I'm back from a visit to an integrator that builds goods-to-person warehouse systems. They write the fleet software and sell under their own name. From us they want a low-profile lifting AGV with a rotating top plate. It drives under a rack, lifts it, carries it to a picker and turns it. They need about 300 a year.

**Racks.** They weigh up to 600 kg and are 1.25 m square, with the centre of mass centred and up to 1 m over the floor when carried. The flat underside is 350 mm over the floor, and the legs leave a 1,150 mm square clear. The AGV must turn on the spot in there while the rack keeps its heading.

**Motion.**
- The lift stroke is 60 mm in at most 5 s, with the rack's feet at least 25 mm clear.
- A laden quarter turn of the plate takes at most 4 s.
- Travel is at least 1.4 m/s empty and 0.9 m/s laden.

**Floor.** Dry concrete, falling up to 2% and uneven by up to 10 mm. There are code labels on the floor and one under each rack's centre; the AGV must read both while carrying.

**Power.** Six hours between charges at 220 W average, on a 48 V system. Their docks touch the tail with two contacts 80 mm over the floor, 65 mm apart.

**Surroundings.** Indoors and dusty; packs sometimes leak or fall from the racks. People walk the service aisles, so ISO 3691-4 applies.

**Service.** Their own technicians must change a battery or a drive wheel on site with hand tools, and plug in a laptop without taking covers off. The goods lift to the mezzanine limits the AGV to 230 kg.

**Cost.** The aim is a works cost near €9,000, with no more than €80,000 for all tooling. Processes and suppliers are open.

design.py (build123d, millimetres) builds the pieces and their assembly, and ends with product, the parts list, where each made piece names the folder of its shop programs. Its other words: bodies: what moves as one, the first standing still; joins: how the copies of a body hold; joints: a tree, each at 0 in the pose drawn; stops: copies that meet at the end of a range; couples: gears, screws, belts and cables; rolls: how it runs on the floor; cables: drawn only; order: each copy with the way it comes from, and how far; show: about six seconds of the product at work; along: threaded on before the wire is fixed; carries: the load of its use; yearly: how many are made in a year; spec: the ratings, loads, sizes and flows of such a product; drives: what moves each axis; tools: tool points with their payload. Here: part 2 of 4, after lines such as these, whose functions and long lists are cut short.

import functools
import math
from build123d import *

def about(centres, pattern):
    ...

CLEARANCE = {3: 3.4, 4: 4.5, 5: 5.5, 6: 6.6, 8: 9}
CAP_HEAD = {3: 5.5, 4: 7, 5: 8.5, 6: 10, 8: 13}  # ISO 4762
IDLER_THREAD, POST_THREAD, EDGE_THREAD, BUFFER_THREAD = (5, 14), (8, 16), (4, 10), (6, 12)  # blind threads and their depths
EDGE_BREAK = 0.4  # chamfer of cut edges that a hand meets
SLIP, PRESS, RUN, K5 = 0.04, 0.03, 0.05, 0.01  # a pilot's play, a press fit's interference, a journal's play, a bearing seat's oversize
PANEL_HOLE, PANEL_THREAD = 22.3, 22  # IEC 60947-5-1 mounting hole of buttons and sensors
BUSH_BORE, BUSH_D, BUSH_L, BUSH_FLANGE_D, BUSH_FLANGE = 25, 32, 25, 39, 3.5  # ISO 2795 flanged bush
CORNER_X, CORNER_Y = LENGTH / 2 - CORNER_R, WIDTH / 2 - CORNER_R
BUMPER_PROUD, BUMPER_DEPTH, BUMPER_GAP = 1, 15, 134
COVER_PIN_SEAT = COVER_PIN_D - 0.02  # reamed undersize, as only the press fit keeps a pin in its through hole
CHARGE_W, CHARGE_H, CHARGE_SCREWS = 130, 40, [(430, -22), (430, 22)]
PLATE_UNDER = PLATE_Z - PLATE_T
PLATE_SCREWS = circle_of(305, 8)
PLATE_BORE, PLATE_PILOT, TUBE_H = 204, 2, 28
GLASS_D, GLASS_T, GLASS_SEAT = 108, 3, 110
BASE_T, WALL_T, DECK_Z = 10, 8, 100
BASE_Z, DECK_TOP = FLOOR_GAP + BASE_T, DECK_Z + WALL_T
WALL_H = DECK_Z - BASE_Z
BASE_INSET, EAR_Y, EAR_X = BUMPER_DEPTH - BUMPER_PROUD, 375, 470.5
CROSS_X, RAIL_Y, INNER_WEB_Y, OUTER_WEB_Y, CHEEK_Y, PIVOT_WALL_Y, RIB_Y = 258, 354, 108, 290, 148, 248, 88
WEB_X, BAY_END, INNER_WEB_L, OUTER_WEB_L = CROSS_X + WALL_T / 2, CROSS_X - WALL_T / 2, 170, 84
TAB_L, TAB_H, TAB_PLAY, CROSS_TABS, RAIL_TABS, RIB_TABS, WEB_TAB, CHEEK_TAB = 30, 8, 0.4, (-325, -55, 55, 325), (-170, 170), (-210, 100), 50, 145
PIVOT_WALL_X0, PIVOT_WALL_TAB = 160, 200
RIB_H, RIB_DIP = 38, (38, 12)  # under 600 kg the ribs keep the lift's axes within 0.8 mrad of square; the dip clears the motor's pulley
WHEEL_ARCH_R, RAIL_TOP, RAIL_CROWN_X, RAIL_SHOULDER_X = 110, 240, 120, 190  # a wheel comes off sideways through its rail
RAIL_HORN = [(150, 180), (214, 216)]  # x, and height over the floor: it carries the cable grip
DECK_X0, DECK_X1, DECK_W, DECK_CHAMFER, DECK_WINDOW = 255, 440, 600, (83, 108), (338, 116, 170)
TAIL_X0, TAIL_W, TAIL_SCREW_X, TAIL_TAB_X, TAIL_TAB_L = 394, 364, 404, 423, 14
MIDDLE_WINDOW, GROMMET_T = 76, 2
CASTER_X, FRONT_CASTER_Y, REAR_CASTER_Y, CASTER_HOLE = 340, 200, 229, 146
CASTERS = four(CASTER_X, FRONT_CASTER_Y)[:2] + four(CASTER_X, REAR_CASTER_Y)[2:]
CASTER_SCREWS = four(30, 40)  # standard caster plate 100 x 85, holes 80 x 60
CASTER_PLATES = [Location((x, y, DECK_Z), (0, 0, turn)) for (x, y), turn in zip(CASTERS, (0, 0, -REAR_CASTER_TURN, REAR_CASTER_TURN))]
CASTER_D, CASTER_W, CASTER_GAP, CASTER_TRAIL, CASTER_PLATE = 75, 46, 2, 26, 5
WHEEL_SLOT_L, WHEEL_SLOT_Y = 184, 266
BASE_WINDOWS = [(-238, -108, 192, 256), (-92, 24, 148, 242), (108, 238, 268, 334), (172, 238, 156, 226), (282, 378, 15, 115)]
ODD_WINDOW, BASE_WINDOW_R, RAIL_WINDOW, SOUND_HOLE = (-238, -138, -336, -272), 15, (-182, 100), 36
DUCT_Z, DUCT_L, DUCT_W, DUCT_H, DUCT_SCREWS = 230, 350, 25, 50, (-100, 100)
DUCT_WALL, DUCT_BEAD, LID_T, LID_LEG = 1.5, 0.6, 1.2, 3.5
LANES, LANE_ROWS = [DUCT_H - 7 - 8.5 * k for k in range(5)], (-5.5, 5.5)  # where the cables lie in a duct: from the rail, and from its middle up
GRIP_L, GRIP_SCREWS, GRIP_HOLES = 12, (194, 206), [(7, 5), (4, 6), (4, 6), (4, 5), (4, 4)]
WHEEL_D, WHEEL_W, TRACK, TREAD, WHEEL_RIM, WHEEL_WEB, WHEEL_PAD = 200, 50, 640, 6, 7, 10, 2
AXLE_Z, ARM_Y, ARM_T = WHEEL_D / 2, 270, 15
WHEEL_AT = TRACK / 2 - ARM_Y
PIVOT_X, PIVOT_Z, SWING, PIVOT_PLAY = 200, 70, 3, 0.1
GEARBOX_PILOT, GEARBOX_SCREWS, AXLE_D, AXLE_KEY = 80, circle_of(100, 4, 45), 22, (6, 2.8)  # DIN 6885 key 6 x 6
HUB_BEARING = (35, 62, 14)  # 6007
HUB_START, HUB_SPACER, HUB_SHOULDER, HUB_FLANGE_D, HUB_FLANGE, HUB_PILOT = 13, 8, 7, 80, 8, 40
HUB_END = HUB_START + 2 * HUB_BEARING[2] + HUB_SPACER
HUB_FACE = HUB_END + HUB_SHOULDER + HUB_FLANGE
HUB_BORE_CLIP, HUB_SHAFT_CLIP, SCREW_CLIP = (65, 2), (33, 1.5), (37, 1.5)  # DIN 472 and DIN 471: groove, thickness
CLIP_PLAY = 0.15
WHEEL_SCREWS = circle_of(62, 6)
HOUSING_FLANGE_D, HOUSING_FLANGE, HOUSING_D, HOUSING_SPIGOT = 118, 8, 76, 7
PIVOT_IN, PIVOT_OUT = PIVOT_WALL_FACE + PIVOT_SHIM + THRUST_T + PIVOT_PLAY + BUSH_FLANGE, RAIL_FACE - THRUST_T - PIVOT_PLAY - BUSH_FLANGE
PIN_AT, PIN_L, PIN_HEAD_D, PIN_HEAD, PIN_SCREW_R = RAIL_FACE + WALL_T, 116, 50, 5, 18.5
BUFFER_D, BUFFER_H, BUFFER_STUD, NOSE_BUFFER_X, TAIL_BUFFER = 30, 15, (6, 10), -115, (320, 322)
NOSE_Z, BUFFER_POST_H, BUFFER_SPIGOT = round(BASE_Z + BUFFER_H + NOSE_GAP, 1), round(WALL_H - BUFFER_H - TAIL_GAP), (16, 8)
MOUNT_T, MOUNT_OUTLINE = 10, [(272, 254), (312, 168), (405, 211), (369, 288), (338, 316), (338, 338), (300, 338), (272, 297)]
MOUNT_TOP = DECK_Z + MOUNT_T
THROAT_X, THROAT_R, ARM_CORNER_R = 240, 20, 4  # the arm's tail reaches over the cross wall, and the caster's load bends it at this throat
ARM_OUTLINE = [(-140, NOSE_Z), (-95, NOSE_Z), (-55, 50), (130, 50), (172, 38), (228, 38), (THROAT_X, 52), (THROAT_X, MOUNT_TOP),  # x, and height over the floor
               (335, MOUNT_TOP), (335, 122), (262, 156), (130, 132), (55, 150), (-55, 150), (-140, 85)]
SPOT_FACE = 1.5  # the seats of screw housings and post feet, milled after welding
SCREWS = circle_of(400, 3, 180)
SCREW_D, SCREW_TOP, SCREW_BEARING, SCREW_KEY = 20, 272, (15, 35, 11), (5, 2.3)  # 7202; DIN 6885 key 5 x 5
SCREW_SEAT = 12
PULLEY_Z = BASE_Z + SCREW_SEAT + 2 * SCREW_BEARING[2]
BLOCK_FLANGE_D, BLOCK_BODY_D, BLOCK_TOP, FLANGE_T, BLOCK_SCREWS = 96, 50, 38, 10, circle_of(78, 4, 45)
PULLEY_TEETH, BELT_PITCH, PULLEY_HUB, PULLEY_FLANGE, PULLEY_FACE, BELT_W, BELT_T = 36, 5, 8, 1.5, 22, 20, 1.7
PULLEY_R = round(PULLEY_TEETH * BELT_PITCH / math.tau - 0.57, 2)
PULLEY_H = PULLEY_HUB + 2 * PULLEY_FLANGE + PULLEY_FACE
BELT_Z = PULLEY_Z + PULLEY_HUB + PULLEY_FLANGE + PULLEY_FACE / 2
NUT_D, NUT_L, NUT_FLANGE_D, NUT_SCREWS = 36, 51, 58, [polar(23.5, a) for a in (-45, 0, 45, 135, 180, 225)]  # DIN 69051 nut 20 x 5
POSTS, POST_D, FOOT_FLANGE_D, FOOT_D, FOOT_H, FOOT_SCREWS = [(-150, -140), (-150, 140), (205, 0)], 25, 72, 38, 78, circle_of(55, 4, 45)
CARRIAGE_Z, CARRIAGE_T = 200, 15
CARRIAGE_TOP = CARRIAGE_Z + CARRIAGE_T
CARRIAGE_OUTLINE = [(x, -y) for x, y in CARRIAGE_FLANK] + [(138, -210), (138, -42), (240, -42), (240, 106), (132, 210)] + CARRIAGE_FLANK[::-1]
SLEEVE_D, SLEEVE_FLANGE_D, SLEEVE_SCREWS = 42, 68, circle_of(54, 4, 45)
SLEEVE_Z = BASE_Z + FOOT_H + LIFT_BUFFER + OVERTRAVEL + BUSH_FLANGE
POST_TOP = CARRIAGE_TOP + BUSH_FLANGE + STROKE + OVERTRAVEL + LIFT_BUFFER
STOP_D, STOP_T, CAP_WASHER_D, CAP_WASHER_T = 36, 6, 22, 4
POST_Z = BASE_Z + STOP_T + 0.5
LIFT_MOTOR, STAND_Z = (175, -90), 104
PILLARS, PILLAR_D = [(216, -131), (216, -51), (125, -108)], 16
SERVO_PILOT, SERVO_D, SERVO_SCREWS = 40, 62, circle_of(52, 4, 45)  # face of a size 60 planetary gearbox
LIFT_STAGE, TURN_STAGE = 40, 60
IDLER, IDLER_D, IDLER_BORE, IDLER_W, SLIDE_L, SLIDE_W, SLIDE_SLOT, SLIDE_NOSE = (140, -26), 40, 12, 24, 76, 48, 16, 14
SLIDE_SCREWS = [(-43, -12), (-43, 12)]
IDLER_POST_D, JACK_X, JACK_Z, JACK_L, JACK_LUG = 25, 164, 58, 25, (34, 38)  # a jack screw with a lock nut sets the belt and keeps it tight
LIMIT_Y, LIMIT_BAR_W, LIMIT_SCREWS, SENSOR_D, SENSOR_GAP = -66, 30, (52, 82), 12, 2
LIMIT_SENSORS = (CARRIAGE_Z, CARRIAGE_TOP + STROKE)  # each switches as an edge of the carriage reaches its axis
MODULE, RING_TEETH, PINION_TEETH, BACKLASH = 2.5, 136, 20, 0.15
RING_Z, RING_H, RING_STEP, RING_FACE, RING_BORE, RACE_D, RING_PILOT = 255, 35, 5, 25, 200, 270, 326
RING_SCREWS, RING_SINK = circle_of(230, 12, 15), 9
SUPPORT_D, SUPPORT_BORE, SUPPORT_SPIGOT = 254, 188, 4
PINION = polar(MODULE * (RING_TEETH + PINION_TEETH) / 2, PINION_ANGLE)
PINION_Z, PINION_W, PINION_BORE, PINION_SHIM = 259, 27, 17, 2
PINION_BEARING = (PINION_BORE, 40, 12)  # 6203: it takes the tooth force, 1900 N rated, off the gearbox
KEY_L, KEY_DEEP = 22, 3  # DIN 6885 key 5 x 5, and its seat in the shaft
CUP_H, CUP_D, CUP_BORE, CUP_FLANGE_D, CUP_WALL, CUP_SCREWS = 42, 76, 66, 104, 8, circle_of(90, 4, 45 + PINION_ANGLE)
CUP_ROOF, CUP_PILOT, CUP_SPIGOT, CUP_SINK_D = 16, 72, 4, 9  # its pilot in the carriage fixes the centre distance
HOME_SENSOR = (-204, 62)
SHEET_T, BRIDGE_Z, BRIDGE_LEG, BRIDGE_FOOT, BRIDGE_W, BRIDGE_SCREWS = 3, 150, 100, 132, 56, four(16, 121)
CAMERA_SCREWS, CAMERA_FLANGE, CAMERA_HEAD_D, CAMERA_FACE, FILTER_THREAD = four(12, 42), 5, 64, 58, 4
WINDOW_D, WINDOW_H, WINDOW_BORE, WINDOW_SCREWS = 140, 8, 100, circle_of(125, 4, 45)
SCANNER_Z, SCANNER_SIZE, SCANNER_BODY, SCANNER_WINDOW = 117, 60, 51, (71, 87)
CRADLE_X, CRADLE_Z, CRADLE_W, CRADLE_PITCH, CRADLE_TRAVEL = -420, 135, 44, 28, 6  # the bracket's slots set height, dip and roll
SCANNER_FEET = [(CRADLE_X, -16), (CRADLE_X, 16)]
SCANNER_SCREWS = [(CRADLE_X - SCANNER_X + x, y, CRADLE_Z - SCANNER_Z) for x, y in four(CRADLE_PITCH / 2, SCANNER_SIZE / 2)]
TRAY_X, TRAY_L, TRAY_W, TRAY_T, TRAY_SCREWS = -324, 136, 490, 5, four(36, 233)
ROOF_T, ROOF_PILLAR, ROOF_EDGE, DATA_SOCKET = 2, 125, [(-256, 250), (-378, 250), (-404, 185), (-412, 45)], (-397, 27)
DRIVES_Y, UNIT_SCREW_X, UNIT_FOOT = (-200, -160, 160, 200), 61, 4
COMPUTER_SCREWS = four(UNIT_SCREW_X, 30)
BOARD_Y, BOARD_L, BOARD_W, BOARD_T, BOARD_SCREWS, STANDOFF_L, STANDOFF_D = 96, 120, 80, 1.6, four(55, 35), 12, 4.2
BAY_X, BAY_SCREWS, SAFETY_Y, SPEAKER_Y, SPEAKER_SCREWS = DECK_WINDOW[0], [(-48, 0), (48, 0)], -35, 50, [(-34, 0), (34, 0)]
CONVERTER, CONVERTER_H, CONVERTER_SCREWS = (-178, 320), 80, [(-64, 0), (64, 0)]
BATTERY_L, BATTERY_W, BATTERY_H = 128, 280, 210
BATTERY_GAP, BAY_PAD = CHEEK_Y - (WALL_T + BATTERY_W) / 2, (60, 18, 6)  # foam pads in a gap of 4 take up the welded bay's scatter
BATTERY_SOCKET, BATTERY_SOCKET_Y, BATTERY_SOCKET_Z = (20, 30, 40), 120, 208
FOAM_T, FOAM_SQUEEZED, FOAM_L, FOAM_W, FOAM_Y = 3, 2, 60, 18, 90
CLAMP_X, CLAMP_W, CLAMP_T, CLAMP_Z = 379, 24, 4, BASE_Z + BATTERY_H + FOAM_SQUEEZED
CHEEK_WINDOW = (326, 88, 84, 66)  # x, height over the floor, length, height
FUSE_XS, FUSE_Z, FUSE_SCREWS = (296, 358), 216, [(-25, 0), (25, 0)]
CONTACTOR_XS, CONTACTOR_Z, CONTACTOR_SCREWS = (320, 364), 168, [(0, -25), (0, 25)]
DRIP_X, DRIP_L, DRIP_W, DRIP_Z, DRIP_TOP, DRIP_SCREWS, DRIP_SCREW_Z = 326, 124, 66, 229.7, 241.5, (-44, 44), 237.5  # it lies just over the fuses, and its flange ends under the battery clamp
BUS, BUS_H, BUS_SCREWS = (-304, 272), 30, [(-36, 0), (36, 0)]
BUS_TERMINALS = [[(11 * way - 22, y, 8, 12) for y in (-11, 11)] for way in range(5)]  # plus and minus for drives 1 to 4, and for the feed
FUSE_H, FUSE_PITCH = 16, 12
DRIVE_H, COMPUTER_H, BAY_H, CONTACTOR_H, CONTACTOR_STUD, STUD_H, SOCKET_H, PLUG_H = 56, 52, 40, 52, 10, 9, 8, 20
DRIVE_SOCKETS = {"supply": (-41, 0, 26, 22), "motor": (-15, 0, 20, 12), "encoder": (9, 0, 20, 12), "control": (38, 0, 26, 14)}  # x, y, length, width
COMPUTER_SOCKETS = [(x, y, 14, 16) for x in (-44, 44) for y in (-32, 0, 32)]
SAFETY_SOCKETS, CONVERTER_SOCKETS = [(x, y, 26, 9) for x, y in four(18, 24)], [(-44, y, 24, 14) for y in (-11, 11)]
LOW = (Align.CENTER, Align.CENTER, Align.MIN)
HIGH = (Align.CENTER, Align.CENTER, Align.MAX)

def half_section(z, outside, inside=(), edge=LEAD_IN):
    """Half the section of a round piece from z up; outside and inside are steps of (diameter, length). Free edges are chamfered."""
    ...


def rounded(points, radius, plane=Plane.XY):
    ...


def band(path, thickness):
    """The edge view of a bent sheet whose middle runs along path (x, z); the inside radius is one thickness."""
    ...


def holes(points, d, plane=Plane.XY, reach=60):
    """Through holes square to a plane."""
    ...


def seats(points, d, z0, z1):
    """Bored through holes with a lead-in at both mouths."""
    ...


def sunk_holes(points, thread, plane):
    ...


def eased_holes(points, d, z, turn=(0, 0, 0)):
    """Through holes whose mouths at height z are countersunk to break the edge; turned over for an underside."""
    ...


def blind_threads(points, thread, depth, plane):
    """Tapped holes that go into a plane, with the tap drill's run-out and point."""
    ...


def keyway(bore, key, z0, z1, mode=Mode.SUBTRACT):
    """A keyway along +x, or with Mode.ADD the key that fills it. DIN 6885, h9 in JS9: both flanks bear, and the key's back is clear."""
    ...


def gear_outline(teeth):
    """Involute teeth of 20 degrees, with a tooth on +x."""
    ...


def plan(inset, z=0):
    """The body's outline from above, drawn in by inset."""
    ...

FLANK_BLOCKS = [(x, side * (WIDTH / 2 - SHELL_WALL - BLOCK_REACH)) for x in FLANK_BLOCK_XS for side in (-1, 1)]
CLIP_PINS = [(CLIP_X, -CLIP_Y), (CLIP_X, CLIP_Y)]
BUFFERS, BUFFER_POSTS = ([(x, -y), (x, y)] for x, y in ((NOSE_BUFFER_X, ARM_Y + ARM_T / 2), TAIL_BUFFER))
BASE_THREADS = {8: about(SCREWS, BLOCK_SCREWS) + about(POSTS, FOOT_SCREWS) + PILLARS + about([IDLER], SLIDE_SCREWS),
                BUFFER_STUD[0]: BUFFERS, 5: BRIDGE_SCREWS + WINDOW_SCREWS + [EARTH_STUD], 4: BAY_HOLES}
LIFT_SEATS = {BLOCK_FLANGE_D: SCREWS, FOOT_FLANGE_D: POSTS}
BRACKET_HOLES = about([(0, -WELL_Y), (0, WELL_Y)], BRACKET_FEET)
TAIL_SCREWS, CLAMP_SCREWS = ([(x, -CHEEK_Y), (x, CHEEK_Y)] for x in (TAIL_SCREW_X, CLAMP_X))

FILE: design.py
# The deck is drawn at the rear, as the tail bar is, so its holes are turned half round.
FRONT_DECK_THREADS = {8: [(-x, -y) for x, y in about(CASTERS[:2], CASTER_SCREWS)], 5: [(-x, -y) for x, y in BRACKET_HOLES + SCANNER_FEET + about([(TRAY_X, 0)], TRAY_SCREWS)],
                      4: [(-x, -y) for x, y in about([BUS], BUS_SCREWS)]}
TAIL_THREADS = [(-x, -y) for x, y in BRACKET_HOLES + SCANNER_FEET] + CHARGE_SCREWS


def base_outline():
    """What the laser cuts of the base plate; these edges are broken on both faces."""
    long_tabs = [(x, RAIL_Y) for x in RAIL_TABS] + [(x, RIB_Y) for x in RIB_TABS] + [(WEB_X + CHEEK_TAB, CHEEK_Y)]
    long_tabs += [(PIVOT_WALL_TAB, PIVOT_WALL_Y), (-WEB_X - WEB_TAB, INNER_WEB_Y), (-WEB_X - WEB_TAB, OUTER_WEB_Y)]
    with BuildSketch() as outline:
        add(plan(BASE_INSET))
        RectangleRounded(2 * CORNER_X - 2, 2 * EAR_Y, 3)
        RectangleRounded(2 * EAR_X, BUMPER_GAP - 4, 3)
        with Locations((0, -EAR_Y), (0, EAR_Y)):
            RectangleRounded(WHEEL_SLOT_L, 2 * (EAR_Y - WHEEL_SLOT_Y), 8, mode=Mode.SUBTRACT)
        for x0, x1, y0, y1 in BASE_WINDOWS + [(x0, x1, -y1, -y0) for x0, x1, y0, y1 in BASE_WINDOWS] + [ODD_WINDOW]:
            with Locations((x0, y0)):
                RectangleRounded(x1 - x0, y1 - y0, BASE_WINDOW_R, align=Align.MIN, mode=Mode.SUBTRACT)
        with Locations(*[(side * CROSS_X, y) for side in (-1, 1) for y in CROSS_TABS], (JACK_X, IDLER[1])):
            Rectangle(WALL_T + TAB_PLAY, TAB_L + TAB_PLAY, mode=Mode.SUBTRACT)
        with Locations(*[(x, side * y) for x, y in long_tabs for side in (-1, 1)]):
            Rectangle(TAB_L + TAB_PLAY, WALL_T + TAB_PLAY, mode=Mode.SUBTRACT)
        for points, d in ((CASTERS, CASTER_HOLE), ([(0, 0)], WINDOW_BORE), ([(-BAY_X, SPEAKER_Y)], SOUND_HOLE), (BUFFER_POSTS, BUFFER_SPIGOT[0] + TAB_PLAY)):
            with Locations(*points):
                Circle(d / 2, mode=Mode.SUBTRACT)
    return outline.sketch


def make_base_plate():
    """Its underside is z = 0."""
    with BuildPart() as plate:
        extrude(base_outline(), BASE_T)
        chamfer(plate.edges().filter_by(Plane.XY), EDGE_BREAK)
        eased_holes(FLANK_BLOCKS, COVER_PIN_SEAT, 0, UNDER)
        for d, points in LIFT_SEATS.items():
            holes(points, d, Plane.XY.offset(BASE_T), SPOT_FACE)
        for thread, points in BASE_THREADS.items():
            eased_holes(points, thread, 0, UNDER)
    return plate.part


def wall_outline(x0, x1, tabs, windows=(), height=WALL_H):
    """An upright plate of the chassis, with its tabs into the base plate and its cable windows."""
    with BuildSketch(Plane.XY.offset(-WALL_T / 2)) as outline:
        Polygon((x0, 0), (x1, 0), (x1, height), (x0, height), align=None)
        with Locations(*[(x, -TAB_H / 2) for x in tabs]):
            Rectangle(TAB_L, TAB_H)
        for x, length in windows:
            with Locations((x, WALL_H / 2)):
                SlotOverall(length, WALL_H / 2, mode=Mode.SUBTRACT)
    return outline.sketch


def make_cross_wall():
    with BuildPart() as wall:
        extrude(wall_outline(-RAIL_Y - WALL_T / 2, RAIL_Y + WALL_T / 2, CROSS_TABS, [(-200, 110), (0, MIDDLE_WINDOW), (200, 110)]), WALL_T)
        holes([(side * LIMIT_Y, z - BASE_Z) for side in (-1, 1) for z in LIMIT_SCREWS], 6)
    return wall.part


def make_grommet():
    with BuildPart() as grommet:
        for proud, reach, mode in ((GROMMET_T, WALL_T / 2 + GROMMET_T, Mode.ADD), (2 * GROMMET_T, WALL_T / 2, Mode.SUBTRACT), (0, WALL_T / 2, Mode.ADD), (-GROMMET_T, WALL_T, Mode.SUBTRACT)):
            with BuildSketch():
                SlotOverall(MIDDLE_WINDOW + 2 * proud, WALL_H / 2 + 2 * proud)
            extrude(amount=reach, both=True, mode=mode)
    return grommet.part


PIVOT_BORE = (PIVOT_X, PIVOT_Z - BASE_Z)
RAIL_THREADS = {4: [(x, DUCT_Z - BASE_Z) for x in DUCT_SCREWS + GRIP_SCREWS], 5: [(PIVOT_X + PIN_SCREW_R, PIVOT_Z - BASE_Z)]}


def make_side_rail():
    """It arches over the drive wheel, and holds the outer end of the pivot pin."""
    with BuildPart() as rail:
        extrude(wall_outline(-BAY_END, BAY_END, RAIL_TABS, [RAIL_WINDOW]), WALL_T)
        with BuildSketch(Plane.XY.offset(-WALL_T / 2)):
            crown_line = [*RAIL_HORN, (RAIL_HORN[-1][0], RAIL_TOP), (-RAIL_CROWN_X, RAIL_TOP)]
            Polygon((-RAIL_SHOULDER_X, WALL_H), (RAIL_SHOULDER_X, WALL_H), *[(x, z - BASE_Z) for x, z in crown_line], align=None)
        extrude(amount=WALL_T)
        holes([(0, AXLE_Z - BASE_Z)], 2 * WHEEL_ARCH_R)
        Box(WHEEL_SLOT_L, WALL_H, 2 * WALL_T, mode=Mode.SUBTRACT)
        holes([PIVOT_BORE], BUSH_BORE)
        for thread, points in RAIL_THREADS.items():
            holes(points, thread)
    return rail.part


def make_pivot_wall():
    with BuildPart() as wall:
        extrude(wall_outline(PIVOT_WALL_X0, BAY_END, [PIVOT_WALL_TAB]), WALL_T)
        holes([PIVOT_BORE], BUSH_BORE)
    return wall.part


def make_lift_rib():
    with BuildPart() as rib:
        extrude(wall_outline(-BAY_END, BAY_END, RIB_TABS, height=RIB_H), WALL_T)
        with BuildSketch(), Locations((LIFT_MOTOR[0], RIB_H)):
            RectangleRounded(RIB_DIP[0], 2 * RIB_DIP[1], 8)
        extrude(amount=WALL_T, both=True, mode=Mode.SUBTRACT)
    return rib.part


def make_buffer_post():
    """Welded into the base plate, it holds a buffer under the rocker's tail; its shoulder is z = 0."""
    with BuildPart() as post:
        revolve(half_section(-BUFFER_SPIGOT[1], [BUFFER_SPIGOT, (BUFFER_D, BUFFER_POST_H)]), Axis.Z)
        blind_threads([(0, 0)], *BUFFER_THREAD, Plane.XY.offset(BUFFER_POST_H))
    return post.part


def make_jack_lug():
    with BuildPart() as lug:
        extrude(wall_outline(-JACK_LUG[0] / 2, JACK_LUG[0] / 2, [0], height=JACK_LUG[1]), WALL_T)
        holes([(0, JACK_Z - BASE_Z)], 6)
    return lug.part


CHEEK_THREADS = about([(x, FUSE_Z - BASE_Z) for x in FUSE_XS], FUSE_SCREWS) + about([(x, CONTACTOR_Z - BASE_Z) for x in CONTACTOR_XS], CONTACTOR_SCREWS)
CHEEK_THREADS += [(DRIP_X + x, DRIP_SCREW_Z - BASE_Z) for x in DRIP_SCREWS]
CHEEK_EDGE_THREADS = [(TAIL_SCREW_X, WALL_H), (CLAMP_X, CLAMP_Z - BASE_Z)]


def make_battery_cheek():
    """The battery slides in between the two; they carry the tail bar, the fuses and the contactors."""
    x, z, length, height = CHEEK_WINDOW
    with BuildPart() as cheek:
        extrude(wall_outline(WEB_X, WEB_X + INNER_WEB_L, [WEB_X + CHEEK_TAB]), WALL_T)
        with Locations((WEB_X, 0)):
            Box(TAIL_X0 - WEB_X - TAB_PLAY, CLAMP_Z - BASE_Z, WALL_T, align=(Align.MIN, Align.MIN, Align.CENTER))
        with Locations((TAIL_TAB_X, WALL_H)):
            Box(TAIL_TAB_L, 2 * (WALL_T - 1), WALL_T)
        with BuildSketch(), Locations((x, z - BASE_Z)):
            RectangleRounded(length, height, 12)
        extrude(amount=WALL_T, both=True, mode=Mode.SUBTRACT)
        holes(CHEEK_THREADS, 4)
        for point in CHEEK_EDGE_THREADS:
            blind_threads([(0, 0)], *EDGE_THREAD, Plane((*point, 0), (1, 0, 0), (0, 1, 0)))
    return cheek.part


def make_inner_web():
    with BuildPart() as web:
        extrude(wall_outline(0, INNER_WEB_L, [WEB_TAB], [(INNER_WEB_L - 55, 60)]), WALL_T)
    return web.part


def make_outer_web():
    with BuildPart() as web:
        extrude(wall_outline(0, OUTER_WEB_L, [WEB_TAB]), WALL_T)
    return web.part


def make_front_deck():
    half = [(DECK_X0, DECK_W / 2), (DECK_X1 - DECK_CHAMFER[0], DECK_W / 2), (DECK_X1, DECK_W / 2 - DECK_CHAMFER[1])]
    with BuildPart() as part:
        extrude(rounded([(x, -y) for x, y in half] + half[::-1], 5), WALL_T)
        with BuildSketch(), Locations((DECK_WINDOW[0], 0)):
            RectangleRounded(*DECK_WINDOW[1:], 8)
        extrude(amount=WALL_T, mode=Mode.SUBTRACT)
        holes(CLIP_PINS, COVER_PIN_SEAT)
        for thread, points in FRONT_DECK_THREADS.items():
            holes(points, thread)
    return part.part


def make_tail_bar():
    """It shuts the battery in, and comes off by two screws with the rear scanner, the cover brackets and the charge block on it."""
    with BuildPart() as bar:
        with BuildSketch():
            with Locations((TAIL_X0, 0)):
                RectangleRounded(DECK_X1 - TAIL_X0, TAIL_W, 4, align=(Align.MIN, Align.CENTER))
            with Locations((TAIL_TAB_X, -CHEEK_Y), (TAIL_TAB_X, CHEEK_Y)):
                Rectangle(TAIL_TAB_L + 2 * TAB_PLAY, WALL_T + 2 * TAB_PLAY, mode=Mode.SUBTRACT)
        extrude(amount=WALL_T)
        holes(TAIL_SCREWS, CLEARANCE[4])
        holes(TAIL_THREADS, 5)
        holes(CLIP_PINS, COVER_PIN_SEAT)
    return bar.part


def make_caster_plate():
    with BuildPart() as plate:
        with BuildSketch():
            RectangleRounded(85, 100, 8)
        extrude(amount=-CASTER_PLATE)
        Cylinder(33, CASTER_PLATE + 6, align=HIGH)
        holes(CASTER_SCREWS, CLEARANCE[8])
    return plate.part


def make_caster_fork():
    """About the swivel axis on the floor; the wheel trails toward +x."""
    top, axle = DECK_Z - CASTER_PLATE - 6, CASTER_D / 2
    with BuildPart() as fork:
        with Locations((0, 0, top)):
            Cylinder(38, 9, align=HIGH)
        cheek = rounded([(-22, top - 5), (CASTER_TRAIL - 10, axle - 12), (CASTER_TRAIL + 13, axle - 12), (36, top - 5)], 3, Plane.XZ)
        extrude(cheek, CASTER_W / 2 + 6, both=True)
        with Locations((0, 0, top - 9)):
            Box(CASTER_D * 2, CASTER_W + 2, top, align=HIGH, mode=Mode.SUBTRACT)
        with Locations((CASTER_TRAIL, 0, axle)):
            Cylinder(6, CASTER_W + 18, rotation=(90, 0, 0))
    return fork.part


def make_caster_wheel():
    """One of a caster's two, which turn apart so that it swivels without scrubbing."""
    width = (CASTER_W - CASTER_GAP) / 2
    with BuildPart() as wheel:
        revolve(half_section(-width / 2, [(CASTER_D, width)], [(12.05, width)], edge=2), Axis.Z)
    return wheel.part


def make_cable_duct():
    with BuildPart() as duct:
        Box(DUCT_L, DUCT_W, DUCT_H, align=LOW)
        with Locations((0, 0, 2)):
            Box(DUCT_L, DUCT_W - 2 * DUCT_WALL, DUCT_H - 2 - DUCT_WALL, align=LOW, mode=Mode.SUBTRACT)
            Box(DUCT_L, DUCT_W - 2 * (DUCT_WALL + DUCT_BEAD), DUCT_H, align=LOW, mode=Mode.SUBTRACT)
        with Locations((0, 0, DUCT_H / 2)), GridLocations(25, 1, 13, 1):
            Box(6, DUCT_W, DUCT_H, align=LOW, mode=Mode.SUBTRACT)
        holes([(x, 0) for x in DUCT_SCREWS], CLEARANCE[4])
    return duct.part


def make_duct_lid():
    """Its barbs catch behind the beads of the duct's fingers; the face that lies on them is z = 0."""
    leg = DUCT_W / 2 - DUCT_WALL - DUCT_BEAD - 0.05
    with BuildPart() as lid:
        with BuildSketch(Plane.YZ):
            Polygon((0, LID_T), (0, 0), (leg - 1, 0), (leg - 1, -LID_LEG), (leg - 0.2, -LID_LEG), (leg + DUCT_BEAD, -DUCT_WALL - 0.4), (leg + DUCT_BEAD, -DUCT_WALL - 0.05),
                    (leg, -DUCT_WALL - 0.05), (leg, 0), (DUCT_W / 2, 0), (DUCT_W / 2, LID_T), align=None)
            mirror(about=Plane.YZ)
        extrude(amount=DUCT_L / 2, both=True)
    return lid.part


def make_cable_grip():
    """At the right duct's rear mouth it holds the fixed end of the carriage's cable loop; drawn in the duct's frame."""
    with BuildPart() as grip:
        with Locations((DUCT_L / 2 + 1, 0)):
            Box(GRIP_L, DUCT_W, DUCT_H, align=(Align.MIN, Align.CENTER, Align.MIN))
            Box(GRIP_SCREWS[1] + 5 - DUCT_L / 2, DUCT_W - 6, UNIT_FOOT, align=(Align.MIN, Align.CENTER, Align.MIN))
        for lane, sizes in zip(LANES, GRIP_HOLES):
            for row, d in zip(LANE_ROWS, sizes):
                holes([(row, lane)], d, Plane.YZ.offset(DUCT_L / 2), 2 * GRIP_L)
        holes([(x, 0) for x in GRIP_SCREWS], CLEARANCE[4])
    return grip.part


# ================================================================ drive modules; z runs along the axle
ARM_PIVOT = (PIVOT_X, PIVOT_Z - AXLE_Z)
MOUNT_HOLES = [tuple((CASTER_PLATES[3] * Location(hole)).position)[:2] for hole in CASTER_SCREWS]


def make_swing_arm():
    """The same plate serves both sides; y is up from the axle."""
    throat = (THROAT_X, MOUNT_TOP - AXLE_Z, 0)
    with BuildPart() as arm:
        with BuildSketch() as outline:
            Polygon(*[(x, z - AXLE_Z) for x, z in ARM_OUTLINE], align=None)
            fillet(outline.vertices().sort_by_distance(throat)[1:], ARM_CORNER_R)
            fillet(outline.vertices().sort_by_distance(throat)[0], THROAT_R)
        extrude(amount=ARM_T)
        seats([(0, 0)], GEARBOX_PILOT, 0, ARM_T)
        seats([ARM_PIVOT], SLEEVE_D, 0, ARM_T)
        holes(GEARBOX_SCREWS, CLEARANCE[8])
        holes(about([ARM_PIVOT], SLEEVE_SCREWS), CLEARANCE[6])
    return arm.part


def make_caster_mount():
    """Welded under the arm's tail; turned over, it serves the left side."""
    with BuildPart() as mount:
        extrude(rounded(MOUNT_OUTLINE, 8), MOUNT_T / 2, both=True)
        holes(MOUNT_HOLES, 8)
    return mount.part


def make_pivot_sleeve():
    """Its flange on the arm's inner face is z = 0; a bush sits in each end."""
    with BuildPart() as sleeve:
        revolve(half_section(PIVOT_IN, [(SLEEVE_FLANGE_D, -PIVOT_IN), (SLEEVE_D - SLIP, PIVOT_OUT)], [(BUSH_D, PIVOT_OUT - PIVOT_IN)]), Axis.Z)
        holes(SLEEVE_SCREWS, 6)
    return sleeve.part


def make_pivot_pin():
    """The face under its head is z = 0; one screw keeps it in and from turning."""
    with BuildPart() as pin:
        revolve(half_section(-PIN_L, [(BUSH_BORE - PRESS, PIN_L), (PIN_HEAD_D, PIN_HEAD)], edge=1), Axis.Z)
        holes([(PIN_SCREW_R, 0)], CLEARANCE[5])
    return pin.part


def make_hub_housing():
    start, (groove, clip) = ARM_T - HOUSING_SPIGOT, HUB_BORE_CLIP
    inside = [(HUB_BEARING[1] - 8, HUB_START - start), (HUB_BEARING[1], HUB_END - HUB_START), (groove, clip + CLIP_PLAY), (HUB_BEARING[1], 3)]
    body = sum(length for _, length in inside) - HOUSING_SPIGOT - HOUSING_FLANGE
    with BuildPart() as housing:
        revolve(half_section(start, [(GEARBOX_PILOT - SLIP, HOUSING_SPIGOT), (HOUSING_FLANGE_D, HOUSING_FLANGE), (HOUSING_D, body)], inside), Axis.Z)
        holes(GEARBOX_SCREWS, CLEARANCE[8])
    return housing.part


def make_wheel_hub():
    (groove, clip), seat = HUB_SHAFT_CLIP, HUB_BEARING[0]
    start = HUB_START - clip - CLIP_PLAY - 4
    outside = [(seat + K5, 4), (groove, clip + CLIP_PLAY), (seat + K5, HUB_END - HUB_START), (seat + 7, HUB_SHOULDER), (HUB_FLANGE_D, HUB_FLANGE), (HUB_PILOT - SLIP, 6)]
    with BuildPart() as hub:
        revolve(half_section(start, outside, [(AXLE_D, HUB_FACE + 6 - start)]), Axis.Z)
        keyway(AXLE_D, AXLE_KEY, start, HUB_FACE + 6)
        holes(WHEEL_SCREWS, 6, reach=2 * HUB_FACE)
    return hub.part


def make_hub_spacer():
    with BuildPart() as spacer:
        revolve(half_section(0, [(HUB_BEARING[0] + 7, HUB_SPACER)], [(HUB_BEARING[0] + 0.2, HUB_SPACER)]), Axis.Z)
    return spacer.part


def make_housing_spacer():
    with BuildPart() as spacer:
        revolve(half_section(0, [(HUB_BEARING[1] - 0.2, HUB_SPACER)], [(HUB_BEARING[1] - 7, HUB_SPACER)]), Axis.Z)
    return spacer.part


CORE_D, WEB_Z = WHEEL_D - 2 * TREAD, HUB_FACE - WHEEL_AT


def wheel_section(stock=0):
    """Half the section of a wheel core, about its middle plane, with stock on the faces that are turned. The dish stays as cast."""
    rim, web, draft = CORE_D / 2 - WHEEL_RIM, WEB_Z + WHEEL_PAD, math.tan(math.radians(3))
    mouth, back, pad, hole, taper = -WHEEL_W / 2 - stock, WEB_Z + WHEEL_WEB + stock, HUB_FLANGE_D / 2 + 3, HUB_PILOT / 2 - stock, 0.5 * stock
    with BuildSketch(Plane.XZ) as section:
        Polygon((hole, WEB_Z - stock), (pad - stock, WEB_Z - stock), (pad + WHEEL_PAD, web), corner := (rim - draft * (web + WHEEL_W / 2), web), (rim + draft * stock, mouth),
                (CORE_D / 2 + stock, mouth), (CORE_D / 2 + stock + taper, back), (hole - taper / 2, back), align=None)
        fillet(section.vertices().sort_by_distance(corner)[0], 6)
    return section.sketch


def make_wheel_core():
    """The dish opens toward the arm."""
    with BuildPart() as core:
        revolve(wheel_section(), Axis.Z)
        rings = core.edges().filter_by(GeomType.CIRCLE)
        ends = rings.group_by(Axis.Z)
        chamfer({*ends[0], *ends[-1], *rings.group_by(SortBy.RADIUS)[0]}, EDGE_BREAK)
        sunk_holes(WHEEL_SCREWS, 6, Plane.XY.offset(WEB_Z + WHEEL_WEB))
    return core.part


def make_wheel_tread():
    """Crowned a little, so that it leaves both halves of the mould."""
    middle, half = (WEB_Z + WHEEL_WEB - WHEEL_W / 2) / 2, (WHEEL_W / 2 + WEB_Z + WHEEL_WEB) / 2 - 0.5
    with BuildPart() as tread:
        with BuildSketch(Plane.XZ) as section:
            Polygon((CORE_D / 2, middle - half), (WHEEL_D / 2 - 0.4, middle - half), (WHEEL_D / 2, middle), (WHEEL_D / 2 - 0.4, middle + half), (CORE_D / 2, middle + half), align=None)
            fillet(section.vertices().group_by(Axis.X)[1], 3)
        revolve()
    return tread.part


def make_buffer():
    with BuildPart() as buffer:
        revolve(half_section(-BUFFER_STUD[1], [BUFFER_STUD, (BUFFER_D, BUFFER_H)]), Axis.Z)
    return buffer.part


def servo(plane, size, lengths, plugs):
    """Adapter, motor, brake and encoder cap in a row along a plane's normal; plugs: the side (x, y) on which its two sockets stand."""
    at = 0
    for length, across, corner in zip(lengths, (size + 2, size, size - 3, size - 9), (size / 10, size / 6, size / 4, size / 3)):
        with BuildSketch(plane.offset(at)) as section:
            RectangleRounded(across, across, corner)
        extrude(section.sketch, length)
        at += length
    for length, wide in ((sum(lengths[:2]) + 8, 20), (at - 10, 13)):
        with Locations(plane), Locations((plugs[0] * size / 2, plugs[1] * size / 2, length)):
            Box(22, 22, wide)

def make_wheel_gearmotor():
    with BuildPart() as unit:
        with BuildSketch():
            RectangleRounded(96, 96, 12)
        extrude(amount=-16)
        Cylinder(GEARBOX_PILOT / 2 - SLIP / 2, 5, align=LOW)
        with Locations((0, 0, -16)):
            Cylinder(46, 74, align=HIGH)
        servo(Plane((0, 0, -46), (0, 1, 0), (-1, 0, 0)), 80, (78, 100, 30, 20), (0, 1))
        with Locations((0, 0, -20)):
            Cylinder(AXLE_D / 2, 30, align=LOW, mode=Mode.SUBTRACT)
            Cylinder(AXLE_D / 2 + 4.1, 8.1, align=LOW, mode=Mode.SUBTRACT)
        with Locations(*GEARBOX_SCREWS):
            Cylinder(4, 15, align=HIGH, mode=Mode.SUBTRACT)
    return unit.part


def make_wheel_gearmotor_shaft():
    with BuildPart() as shaft:
        revolve(half_section(-20, [(AXLE_D + 8, 8), (AXLE_D, 18), (AXLE_D - SLIP, HUB_END)]), Axis.Z)
        keyway(AXLE_D, AXLE_KEY, HUB_START, HUB_END, Mode.ADD)
    return shaft.part


# ================================================================ lift
def make_screw_housing():
    groove, clip = SCREW_CLIP
    stack = SCREW_SEAT + 2 * SCREW_BEARING[2]
    inside = [(SCREW_BEARING[1] - 5, SPOT_FACE + SCREW_SEAT), (SCREW_BEARING[1], stack - SCREW_SEAT), (groove, clip + CLIP_PLAY), (SCREW_BEARING[1], BLOCK_TOP - stack - clip - CLIP_PLAY)]
    with BuildPart() as housing:
        revolve(half_section(-SPOT_FACE, [(BLOCK_FLANGE_D - 2 * SLIP, SPOT_FACE + FLANGE_T), (BLOCK_BODY_D, BLOCK_TOP - FLANGE_T)], inside), Axis.Z)
        holes(BLOCK_SCREWS, CLEARANCE[8])
    return housing.part


def make_ball_screw():
    """The face of the upper bearing is z = 0."""
    tail = 2 * SCREW_BEARING[2] + 8
    with BuildPart() as screw:
        revolve(half_section(-tail, [(SCREW_BEARING[0], tail + PULLEY_H), (SCREW_D, SCREW_TOP - PULLEY_Z - PULLEY_H)]), Axis.Z)
        keyway(SCREW_BEARING[0], SCREW_KEY, 6, PULLEY_H - 3, Mode.ADD)
    return screw.part


def make_ball_nut():
    with BuildPart() as nut:
        revolve(half_section(-NUT_L, [(NUT_D, NUT_L - FLANGE_T), (NUT_FLANGE_D, FLANGE_T)], [(SCREW_D + 0.04, NUT_L)]), Axis.Z)
        Box(NUT_FLANGE_D, NUT_D + 8, 2 * NUT_L, mode=Mode.INTERSECT)
        holes(NUT_SCREWS, 6)
    return nut.part


def make_lock_nut():
    with BuildPart() as nut:
        revolve(half_section(-5, [(25, 4), (21, 1)], [(SCREW_BEARING[0], 5)]), Axis.Z)
        with PolarLocations(12.5, 4):
            Box(4, 4, 12, mode=Mode.SUBTRACT)
    return nut.part


def make_pulley():
    with BuildPart() as pulley:
        revolve(half_section(0, [(22, PULLEY_HUB), (62, PULLEY_FLANGE), (2 * PULLEY_R, PULLEY_FACE), (62, PULLEY_FLANGE)], [(SCREW_BEARING[0], PULLEY_H)], edge=0), Axis.Z)
        with BuildSketch(Plane.XY.offset(PULLEY_HUB + PULLEY_FLANGE)), PolarLocations(PULLEY_R - 0.55, PULLEY_TEETH):
            Circle(1.6)
        extrude(amount=PULLEY_FACE, mode=Mode.SUBTRACT)
        keyway(SCREW_BEARING[0], SCREW_KEY, 0, PULLEY_H)
    return pulley.part


def belt_loop(out):
    """The belt's path round the pulleys and behind the idler, so far outside the tooth tips."""
    wheels = [(Vector(*c), PULLEY_R + out) for c in (SCREWS[0], SCREWS[1], LIFT_MOTOR)] + [(Vector(*IDLER), out - BELT_T - IDLER_D / 2), (Vector(*SCREWS[2]), PULLEY_R + out)]
    spans = []
    for (a, ra), (b, rb) in zip(wheels, wheels[1:] + wheels[:1]):
        normal = (b - a).normalized().rotate(Axis.Z, -math.degrees(math.acos((ra - rb) / (b - a).length)))
        spans.append((a + normal * ra, b + normal * rb))
    with BuildSketch() as loop:
        with BuildLine():
            for (start, end), (following, _) in zip(spans, spans[1:] + spans[:1]):
                Line(start, end)
                TangentArc(end, following, tangent=end - start)
        make_face()
    return loop.sketch


def make_belt():
    """Its back alone is drawn: the teeth lie in the pulleys' grooves"""
    with BuildPart() as belt:
        extrude(belt_loop(BELT_T), BELT_W / 2, both=True)
        extrude(belt_loop(0), BELT_W, both=True, mode=Mode.SUBTRACT)
    return belt.part


def make_tensioner_slide():
    with BuildPart() as slide:
        with BuildSketch():
            with Locations((SLIDE_NOSE - SLIDE_L / 2, 0)):
                RectangleRounded(SLIDE_L, SLIDE_W, 6)
            with Locations(*SLIDE_SCREWS):
                SlotCenterToCenter(SLIDE_SLOT / 2, CLEARANCE[8], mode=Mode.SUBTRACT)
        extrude(amount=WALL_T)
        sunk_holes([(0, 0)], 8, Plane.YX)
    return slide.part


IDLER_Z = BELT_Z - IDLER_W / 2


def make_tensioner_post():
    """Its foot on the slide is z = 0."""
    shank = IDLER_Z - BASE_Z - WALL_T
    with BuildPart() as post:
        revolve(half_section(0, [(IDLER_POST_D, shank - 4), (18, 4), (IDLER_BORE - 0.02, IDLER_W - 0.5)]), Axis.Z)
        blind_threads([(0, 0)], *POST_THREAD, Plane.YX)
        blind_threads([(0, 0)], *IDLER_THREAD, Plane.XY.offset(shank + IDLER_W - 0.5))
    return post.part


def make_stand_plate():
    with BuildPart() as plate:
        with BuildSketch():
            with BuildLine():
                for point, radius in [(LIFT_MOTOR, SERVO_D / 2 + 5)] + [(p, PILLAR_D - 3) for p in PILLARS]:
                    CenterArc(point, radius, 0, 360)
            make_hull()
        extrude(amount=WALL_T)
        holes([LIFT_MOTOR], SERVO_PILOT)
        holes(about([LIFT_MOTOR], SERVO_SCREWS), CLEARANCE[5])
        holes(PILLARS, CLEARANCE[8])
    return plate.part


def make_stand_pillar():
    with BuildPart() as pillar:
        revolve(half_section(0, [(PILLAR_D, STAND_Z - BASE_Z)], [(CLEARANCE[8], STAND_Z - BASE_Z)]), Axis.Z)
    return pillar.part


def small_gearmotor(stage, shaft, plugs):
    """A 400 W servo on a right-angle planetary gearbox: the face is z = 0, and the motor runs along +y."""
    with BuildPart() as unit:
        Cylinder(SERVO_PILOT / 2 - SLIP / 2, 3, align=LOW)
        Cylinder(SERVO_D / 2, stage, align=HIGH)
        with BuildSketch(Plane.XY.offset(-stage)):
            RectangleRounded(SERVO_D + 2, SERVO_D + 2, 10)
        extrude(amount=-SERVO_D - 2)
        servo(Plane((0, 0, -stage - SERVO_D / 2 - 1), (1, 0, 0), (0, 1, 0)), 60, (54, 78, 27, 20), plugs)
        with Locations((0, 0, -20)):
            Cylinder(shaft / 2 + 2, 30, align=LOW, mode=Mode.SUBTRACT)
        with Locations(*SERVO_SCREWS):
            Cylinder(2.5, 10, align=HIGH, mode=Mode.SUBTRACT)
    return unit.part


def small_shaft(d, collar, length, keyed=False):
    with BuildPart() as shaft:
        revolve(half_section(-20, [(d + 4 - 0.02, 20 + collar), (d - 0.02, length - 0.5)]), Axis.Z)
        if keyed:
            keyway(d, SCREW_KEY, collar + 2, collar + length - 3, Mode.ADD)
        with Locations((0, 0, collar + length)):
            Cylinder(2.5, 15, align=HIGH, mode=Mode.SUBTRACT)
    return shaft.part


LIFT_COLLAR, TURN_FACE = STAND_Z + WALL_T - PULLEY_Z - PULLEY_H, CARRIAGE_TOP + CUP_H - CUP_ROOF


def make_lift_gearmotor():
    return small_gearmotor(LIFT_STAGE, SCREW_BEARING[0], (1, 0))


def make_lift_gearmotor_shaft():
    return small_shaft(SCREW_BEARING[0], LIFT_COLLAR, PULLEY_H, keyed=True)


def end_washer(d, thickness, thread):
    with BuildPart() as washer:
        revolve(half_section(0, [(d, thickness)]), Axis.Z)
        sunk_holes([(0, 0)], thread, Plane.XY.offset(thickness))
    return washer.part


def make_shaft_cap():
    return end_washer(CAP_WASHER_D, CAP_WASHER_T, 5)


def make_stop_collar():
    return end_washer(STOP_D, STOP_T, 8)


def make_post_foot():
    """Its top is the lift's lower stop; a collar in its recess keeps the post from being drawn out."""
    with BuildPart() as foot:
        revolve(half_section(-SPOT_FACE, [(FOOT_FLANGE_D - 2 * SLIP, SPOT_FACE + FLANGE_T), (FOOT_D, FOOT_H - FLANGE_T)],
                             [(STOP_D + 1, SPOT_FACE + POST_Z - BASE_Z), (POST_D - PRESS, FOOT_H + BASE_Z - POST_Z)]), Axis.Z)
        holes(FOOT_SCREWS, CLEARANCE[8])
    return foot.part


def make_guide_post():
    with BuildPart() as post:
        revolve(half_section(0, [(POST_D, POST_TOP - POST_Z)], edge=1), Axis.Z)
        for end in (Plane.YX, Plane.XY.offset(POST_TOP - POST_Z)):
            blind_threads([(0, 0)], *POST_THREAD, end)
    return post.part


def make_guide_sleeve():
    """Its flange under the carriage is z = 0."""
    below = CARRIAGE_Z - SLEEVE_Z
    with BuildPart() as sleeve:
        revolve(half_section(-below, [(SLEEVE_D, below - FLANGE_T), (SLEEVE_FLANGE_D, FLANGE_T), (SLEEVE_D - SLIP, CARRIAGE_T)], [(BUSH_D, below + CARRIAGE_T)]), Axis.Z)
        holes(SLEEVE_SCREWS, 6)
    return sleeve.part


CARRIAGE_THREADS = {8: RING_SCREWS, 6: about([PINION], CUP_SCREWS)}
CARRIAGE_SCREWS = about(SCREWS, NUT_SCREWS) + about(POSTS, SLEEVE_SCREWS)


def make_carriage():
    with BuildPart() as carriage:
        extrude(rounded(CARRIAGE_OUTLINE, 14), CARRIAGE_T)
        seats([(0, 0)], RING_BORE, 0, CARRIAGE_T)
        seats([PINION], CUP_PILOT, 0, CARRIAGE_T)
        seats(POSTS, SLEEVE_D, 0, CARRIAGE_T)
        holes(SCREWS, SCREW_D + 5)
        holes(CARRIAGE_SCREWS, CLEARANCE[6])
        holes([HOME_SENSOR], SENSOR_D)
        for thread, points in CARRIAGE_THREADS.items():
            holes(points, thread)
    return carriage.part


def make_limit_bar():
    """Carries the lift's two end switches; y is the height over the floor."""
    with BuildPart() as bar:
        extrude(rounded([(x * LIMIT_BAR_W / 2, y) for x, y in ((-1, LIMIT_SCREWS[0] - 12), (1, LIMIT_SCREWS[0] - 12), (1, LIMIT_SENSORS[1] + 11), (-1, LIMIT_SENSORS[1] + 11))], 4), WALL_T)
        holes([(0, z) for z in LIMIT_SCREWS], CLEARANCE[6])
        holes([(0, z) for z in LIMIT_SENSORS], SENSOR_D)
    return bar.part


def proximity_switch(length):
    """M12 x 1; the sensing face is z = 0."""
    with BuildPart() as switch:
        revolve(half_section(-length - 8, [(8, 8), (SENSOR_D, length)]), Axis.Z)
    return switch.part


# ================================================================ turntable drive
def make_ring_support():
    height = RING_Z - CARRIAGE_TOP
    with BuildPart() as support:
        revolve(half_section(-SUPPORT_SPIGOT, [(RING_BORE - 2 * SLIP, SUPPORT_SPIGOT), (SUPPORT_D, height), (RING_BORE - 2 * SLIP, SUPPORT_SPIGOT)], [(SUPPORT_BORE, height + 2 * SUPPORT_SPIGOT)]), Axis.Z)
        holes(RING_SCREWS, CLEARANCE[8])
    return support.part


def make_slewing_ring_inner():
    with BuildPart() as race:
        revolve(half_section(0, [(RACE_D - 4, 15), (RACE_D + 6, 10), (RACE_D - 4, RING_H - 25)], [(RING_BORE, RING_H)]), Axis.Z)
        with Locations((0, 0, RING_H)), Locations(*RING_SCREWS):
            CounterBoreHole(CLEARANCE[8] / 2, CAP_HEAD[8] / 2 + 1, RING_SINK)
    return race.part


RING_TOP = PLATE_UNDER + PLATE_PILOT - RING_Z


def make_slewing_ring_outer():
    with BuildPart() as race:
        extrude(Plane.XY.offset(RING_STEP) * gear_outline(RING_TEETH), RING_FACE)
        holes([(0, 0)], RACE_D + 20)
        revolve(half_section(RING_STEP, [(RING_PILOT - 2 * SLIP, RING_TOP - RING_STEP)], [(RACE_D - 2, 15 - RING_STEP), (RACE_D + 6.06, 10), (RACE_D - 2, RING_TOP - 25)]), Axis.Z)
        with Locations((0, 0, RING_TOP)), Locations(*PLATE_SCREWS):
            Cylinder(4, 20, align=HIGH, mode=Mode.SUBTRACT)
    return race.part


def make_pinion():
    with BuildPart() as pinion:
        extrude(gear_outline(PINION_TEETH), PINION_W)
        holes([(0, 0)], PINION_BORE)
        keyway(PINION_BORE, SCREW_KEY, 0, PINION_W)
    return pinion.part


def make_drive_housing():
    """One bore takes the gearbox's pilot from below and the pinion's bearing from above."""
    outside = [(CUP_PILOT - SLIP, CUP_SPIGOT), (CUP_FLANGE_D, CUP_WALL), (CUP_D, CUP_H - CUP_WALL)]
    with BuildPart() as housing:
        revolve(half_section(-CUP_SPIGOT, outside, [(CUP_BORE, CUP_SPIGOT + CUP_H - CUP_ROOF), (SERVO_PILOT - K5, CUP_ROOF)]), Axis.Z)
        holes(CUP_SCREWS, CLEARANCE[6])
        with Locations((0, 0, CUP_H)), Locations(*SERVO_SCREWS):
            CounterBoreHole(CLEARANCE[5] / 2, CUP_SINK_D / 2, CUP_ROOF - CUP_WALL)
    return housing.part


def make_turn_gearmotor():
    return small_gearmotor(TURN_STAGE, PINION_BORE, (1, 0))


PINION_SEAT = PINION_Z - PINION_SHIM - PINION_BEARING[2]
KEY_PLACE = Location((PINION_BORE / 2 - KEY_DEEP, 0, PINION_Z + 2 - TURN_FACE))


def make_pinion_key(play=SLIP):
    with BuildPart() as key:
        Box(SCREW_KEY[0], SCREW_KEY[0] - play, KEY_L - play, align=(Align.MIN, Align.CENTER, Align.MIN))
    return key.part


def make_turn_gearmotor_shaft():
    with BuildPart() as shaft:
        add(small_shaft(PINION_BORE, PINION_SEAT - TURN_FACE, PINION_Z + PINION_W - PINION_SEAT))
        add(KEY_PLACE * make_pinion_key(0), mode=Mode.SUBTRACT)
    return shaft.part


# ================================================================ cameras and electrics
BRIDGE_PATH = [(side * y, z - SHEET_T / 2) for side in (-1, 1) for y, z in [(BRIDGE_FOOT, BASE_Z + SHEET_T), (BRIDGE_LEG, BASE_Z + SHEET_T), (BRIDGE_LEG, BRIDGE_Z)][::-side]]
SCANNER_PATH = [(side * (SCANNER_SIZE + SHEET_T) / 2, z) for side in (-1, 1) for z in (CRADLE_Z + 12, DECK_TOP + SHEET_T / 2)[::-side]]
UNIT_HOLES = [(x, y) for y in DRIVES_Y for x in (-UNIT_SCREW_X, UNIT_SCREW_X)] + COMPUTER_SCREWS
STANDOFFS = about([(0, -BOARD_Y), (0, BOARD_Y)], BOARD_SCREWS)
BOARD_Z = DECK_TOP + STANDOFF_L


def make_camera_bridge():
    """It spans x here, and y in the robot."""
    with BuildPart() as bridge:
        extrude(band(BRIDGE_PATH, SHEET_T), BRIDGE_W / 2, both=True)
        holes([(y, x) for x, y in BRIDGE_SCREWS], CLEARANCE[5], Plane.XY.offset(BASE_Z))
        holes([(y, x) for x, y in CAMERA_SCREWS], CLEARANCE[4], Plane.XY.offset(BRIDGE_Z))
    return bridge.part


def make_camera():
    with BuildPart() as camera:
        with BuildSketch():
            RectangleRounded(44, 98, 5)
        extrude(amount=CAMERA_FLANGE)
        with BuildSketch():
            RectangleRounded(44, 44, 5)
        extrude(amount=32)
        revolve(half_section(32, [(30, 14), (CAMERA_HEAD_D, CAMERA_FACE - 46)], [(8, 10), (22, 16)], edge=1), Axis.Z)
        with Locations((0, 0, CAMERA_FACE)), PolarLocations(23, 12):
            Sphere(2.5)
        holes(CAMERA_SCREWS, CLEARANCE[4])
    return camera.part


def make_polariser():
    """Its film over the ring light is crossed with that over the lens, and a black collar parts them, so the camera sees no mirror image in its window. The camera's face is z = 0."""
    with BuildPart() as cap:
        revolve(half_section(-FILTER_THREAD, [(CAMERA_HEAD_D + 4, FILTER_THREAD + 5)], [(CAMERA_HEAD_D, FILTER_THREAD), (CAMERA_HEAD_D - 7, 3.5), (0, 1.5)], edge=0), Axis.Z)
        add(tube(34, 28, 4))
    return cap.part


def make_window_ring():
    with BuildPart() as ring:
        revolve(half_section(0, [(WINDOW_D, WINDOW_H)], [(WINDOW_BORE - 2, WINDOW_H - GLASS_T - 1), (GLASS_SEAT, GLASS_T + 1)]), Axis.Z)
        holes(WINDOW_SCREWS, CLEARANCE[5])
    return ring.part


def make_camera_window():
    with BuildPart() as glass:
        Cylinder(GLASS_D / 2, GLASS_T, align=LOW)
    return glass.part


def make_scanner_bracket():
    """It spans x here, and y in the robot; the scanner is screwed between its cheeks through upright slots."""
    with BuildPart() as bracket:
        extrude(band(SCANNER_PATH, SHEET_T), CRADLE_W / 2, both=True)
        holes([(y, 0) for _, y in SCANNER_FEET], CLEARANCE[5], Plane.XY.offset(DECK_TOP), 10)
        with BuildSketch(Plane.YZ), Locations((0, CRADLE_Z)), GridLocations(CRADLE_PITCH, 1, 2, 1):
            SlotCenterToCenter(CRADLE_TRAVEL, CLEARANCE[4], rotation=90)
        extrude(amount=SCANNER_SIZE, both=True, mode=Mode.SUBTRACT)
    return bracket.part


def make_laser_scanner():
    low, high = SCANNER_WINDOW
    with BuildPart() as scanner:
        with BuildSketch():
            RectangleRounded(SCANNER_SIZE, SCANNER_SIZE, 5)
        extrude(amount=SCANNER_BODY)
        with BuildSketch(Plane.XZ):
            Polygon((0, SCANNER_BODY), (26, SCANNER_BODY), (26, low - 2), (22, low), (24, high), (25, high), (25, 101), (22, 104), (0, 104), align=None)
        revolve()
        with Locations(*SCANNER_SCREWS):
            Cylinder(2, 18, rotation=(90, 0, 0), mode=Mode.SUBTRACT)
    return scanner.part


def make_electronics_tray():
    with BuildPart() as tray:
        with BuildSketch():
            RectangleRounded(TRAY_L, TRAY_W, 8)
        extrude(amount=TRAY_T)
        holes(TRAY_SCREWS, CLEARANCE[5])
        holes(UNIT_HOLES, 4)
        holes(STANDOFFS, STANDOFF_D)
    return tray.part


def cased_unit(size, screws, fins=0, sockets=(), proud=SOCKET_H):
    """A boxed unit on a foot plate, with cooling fins on top and sockets (x, y, length, width) over its lid."""
    with BuildPart() as unit:
        Box(*size, align=LOW)
        fillet(unit.edges().filter_by(Axis.Z), 2)
        Box(2 * screws[-1][0] + 10, min(size[1] - 6, 2 * abs(screws[-1][1]) + 18), UNIT_FOOT, align=LOW)
        if fins:
            with Locations((0, 0, size[2])), GridLocations(1, (size[1] - 8) / fins, 1, fins):
                Box(size[0] - 44, 4, 12, mode=Mode.SUBTRACT)
        for x, y, length, width in sockets:
            with Locations((x, y, size[2])):
                Box(length, width, proud, align=LOW)
        holes(screws, CLEARANCE[4], reach=UNIT_FOOT + 1)
    return unit.part


def make_drip_roof():
    """It keeps what falls through the gap round the top plate off the boards and drives."""
    with BuildPart() as roof:
        extrude(rounded([(x, -y) for x, y in ROOF_EDGE[::-1]] + ROOF_EDGE, 6), ROOF_T)
        holes(about([(TRAY_X, 0)], TRAY_SCREWS), CLEARANCE[5])
        holes([DATA_SOCKET], PANEL_HOLE)
    return roof.part


def make_drip_cover():
    """It spans x here, and y in the robot: out from a battery cheek, over the fuses and contactors."""
    middle = DRIP_Z + ROOF_T / 2
    with BuildPart() as cover:
        extrude(band([(ROOF_T / 2, DRIP_TOP), (ROOF_T / 2, middle), (DRIP_W, middle)], ROOF_T), DRIP_L / 2, both=True)
        holes([(y, DRIP_SCREW_Z) for y in DRIP_SCREWS], CLEARANCE[4], Plane.YZ, 5)
    return cover.part


def make_roof_pillar():
    with BuildPart() as pillar:
        with BuildSketch():
            RegularPolygon(4, 6, major_radius=False)
        extrude(amount=ROOF_PILLAR)
        Cylinder(2.5, 12, align=HIGH)
        holes([(0, 0)], 5, Plane.XY.offset(ROOF_PILLAR), 10)
    return pillar.part


def make_servo_drive():
    """Drawn with its four plugs in their sockets."""
    return cased_unit((110, 36, DRIVE_H), [(-UNIT_SCREW_X, 0), (UNIT_SCREW_X, 0)], 0, DRIVE_SOCKETS.values(), SOCKET_H + PLUG_H)


def make_computer():
    return cased_unit((108, 98, COMPUTER_H), COMPUTER_SCREWS, 10, COMPUTER_SOCKETS)


def make_safety_controller():
    return cased_unit((82, 68, BAY_H), BAY_SCREWS, 0, SAFETY_SOCKETS)


def make_converter():
    return cased_unit((114, 44, CONVERTER_H), CONVERTER_SCREWS, 0, CONVERTER_SOCKETS)


def make_distribution_block():
    return cased_unit((60, 44, BUS_H), BUS_SCREWS, 0, [terminal for way in BUS_TERMINALS for terminal in way])


def make_speaker():
    with BuildPart() as speaker:
        with BuildSketch():
            SlotOverall(2 * SPEAKER_SCREWS[1][0] + 14, 24)
            Circle(27)
        extrude(amount=UNIT_FOOT)
        Cone(27, 17, 20, align=LOW)
        Cylinder(17, 32, align=LOW)
        holes(SPEAKER_SCREWS, CLEARANCE[4])
    return speaker.part


def make_contactor():
    with BuildPart() as contactor:
        with BuildSketch():
            SlotOverall(2 * CONTACTOR_SCREWS[1][1] + 12, 20, rotation=90)
        extrude(amount=UNIT_FOOT)
        Cylinder(19, CONTACTOR_H, align=LOW)
        with Locations((0, -CONTACTOR_STUD, CONTACTOR_H), (0, CONTACTOR_STUD, CONTACTOR_H)):
            Cylinder(5, STUD_H, align=LOW)
        holes(CONTACTOR_SCREWS, CLEARANCE[4])
    return contactor.part


def fuse_holder(*terminals):
    return cased_unit((38, 26, FUSE_H), FUSE_SCREWS, 0, [(k * FUSE_PITCH, 0, 10, 12) for k in terminals])


def make_battery():
    with BuildPart() as battery:
        Box(BATTERY_L, BATTERY_W, BATTERY_H, align=LOW)
        fillet(battery.edges(), 8)
        with Locations(*[(-BATTERY_L / 2, side * BATTERY_SOCKET_Y, BATTERY_SOCKET_Z - BASE_Z) for side in (-1, 1)]):  # charge and load sockets with their plugs
            Box(2 * BATTERY_SOCKET[0], *BATTERY_SOCKET[1:])
        with Locations((0, 0, BATTERY_H)):  # grips on top and behind
            Box(30, 100, 30, mode=Mode.SUBTRACT)
        with Locations(*[(BATTERY_L / 2, side * 85, BATTERY_H - 40) for side in (-1, 1)]):
            Box(30, 70, 25, mode=Mode.SUBTRACT)
    return battery.part


def make_battery_clamp():
    """Across both cheeks, it holds the battery down on two foam pads."""
    with BuildPart() as clamp:
        with BuildSketch():
            RectangleRounded(CLAMP_W, 2 * CHEEK_Y + 16, 4)
        extrude(amount=CLAMP_T)
        holes([(0, y) for _, y in CLAMP_SCREWS], CLEARANCE[5])
    return clamp.part


def make_clamp_pad():
    with BuildPart() as pad:
        Box(FOAM_W, FOAM_L, FOAM_T, align=HIGH)
    return pad.part


def make_bay_pad():
    """Its ends are bevelled, so that the battery rides up on it."""
    length, width, thick = BAY_PAD
    with BuildPart() as pad:
        Box(length, width, thick, align=LOW)
        chamfer(pad.edges().filter_by(Axis.Y).group_by(Axis.Z)[-1], thick - 2)
    return pad.part


CHARGE_X0, CHARGE_X1 = 414, 470
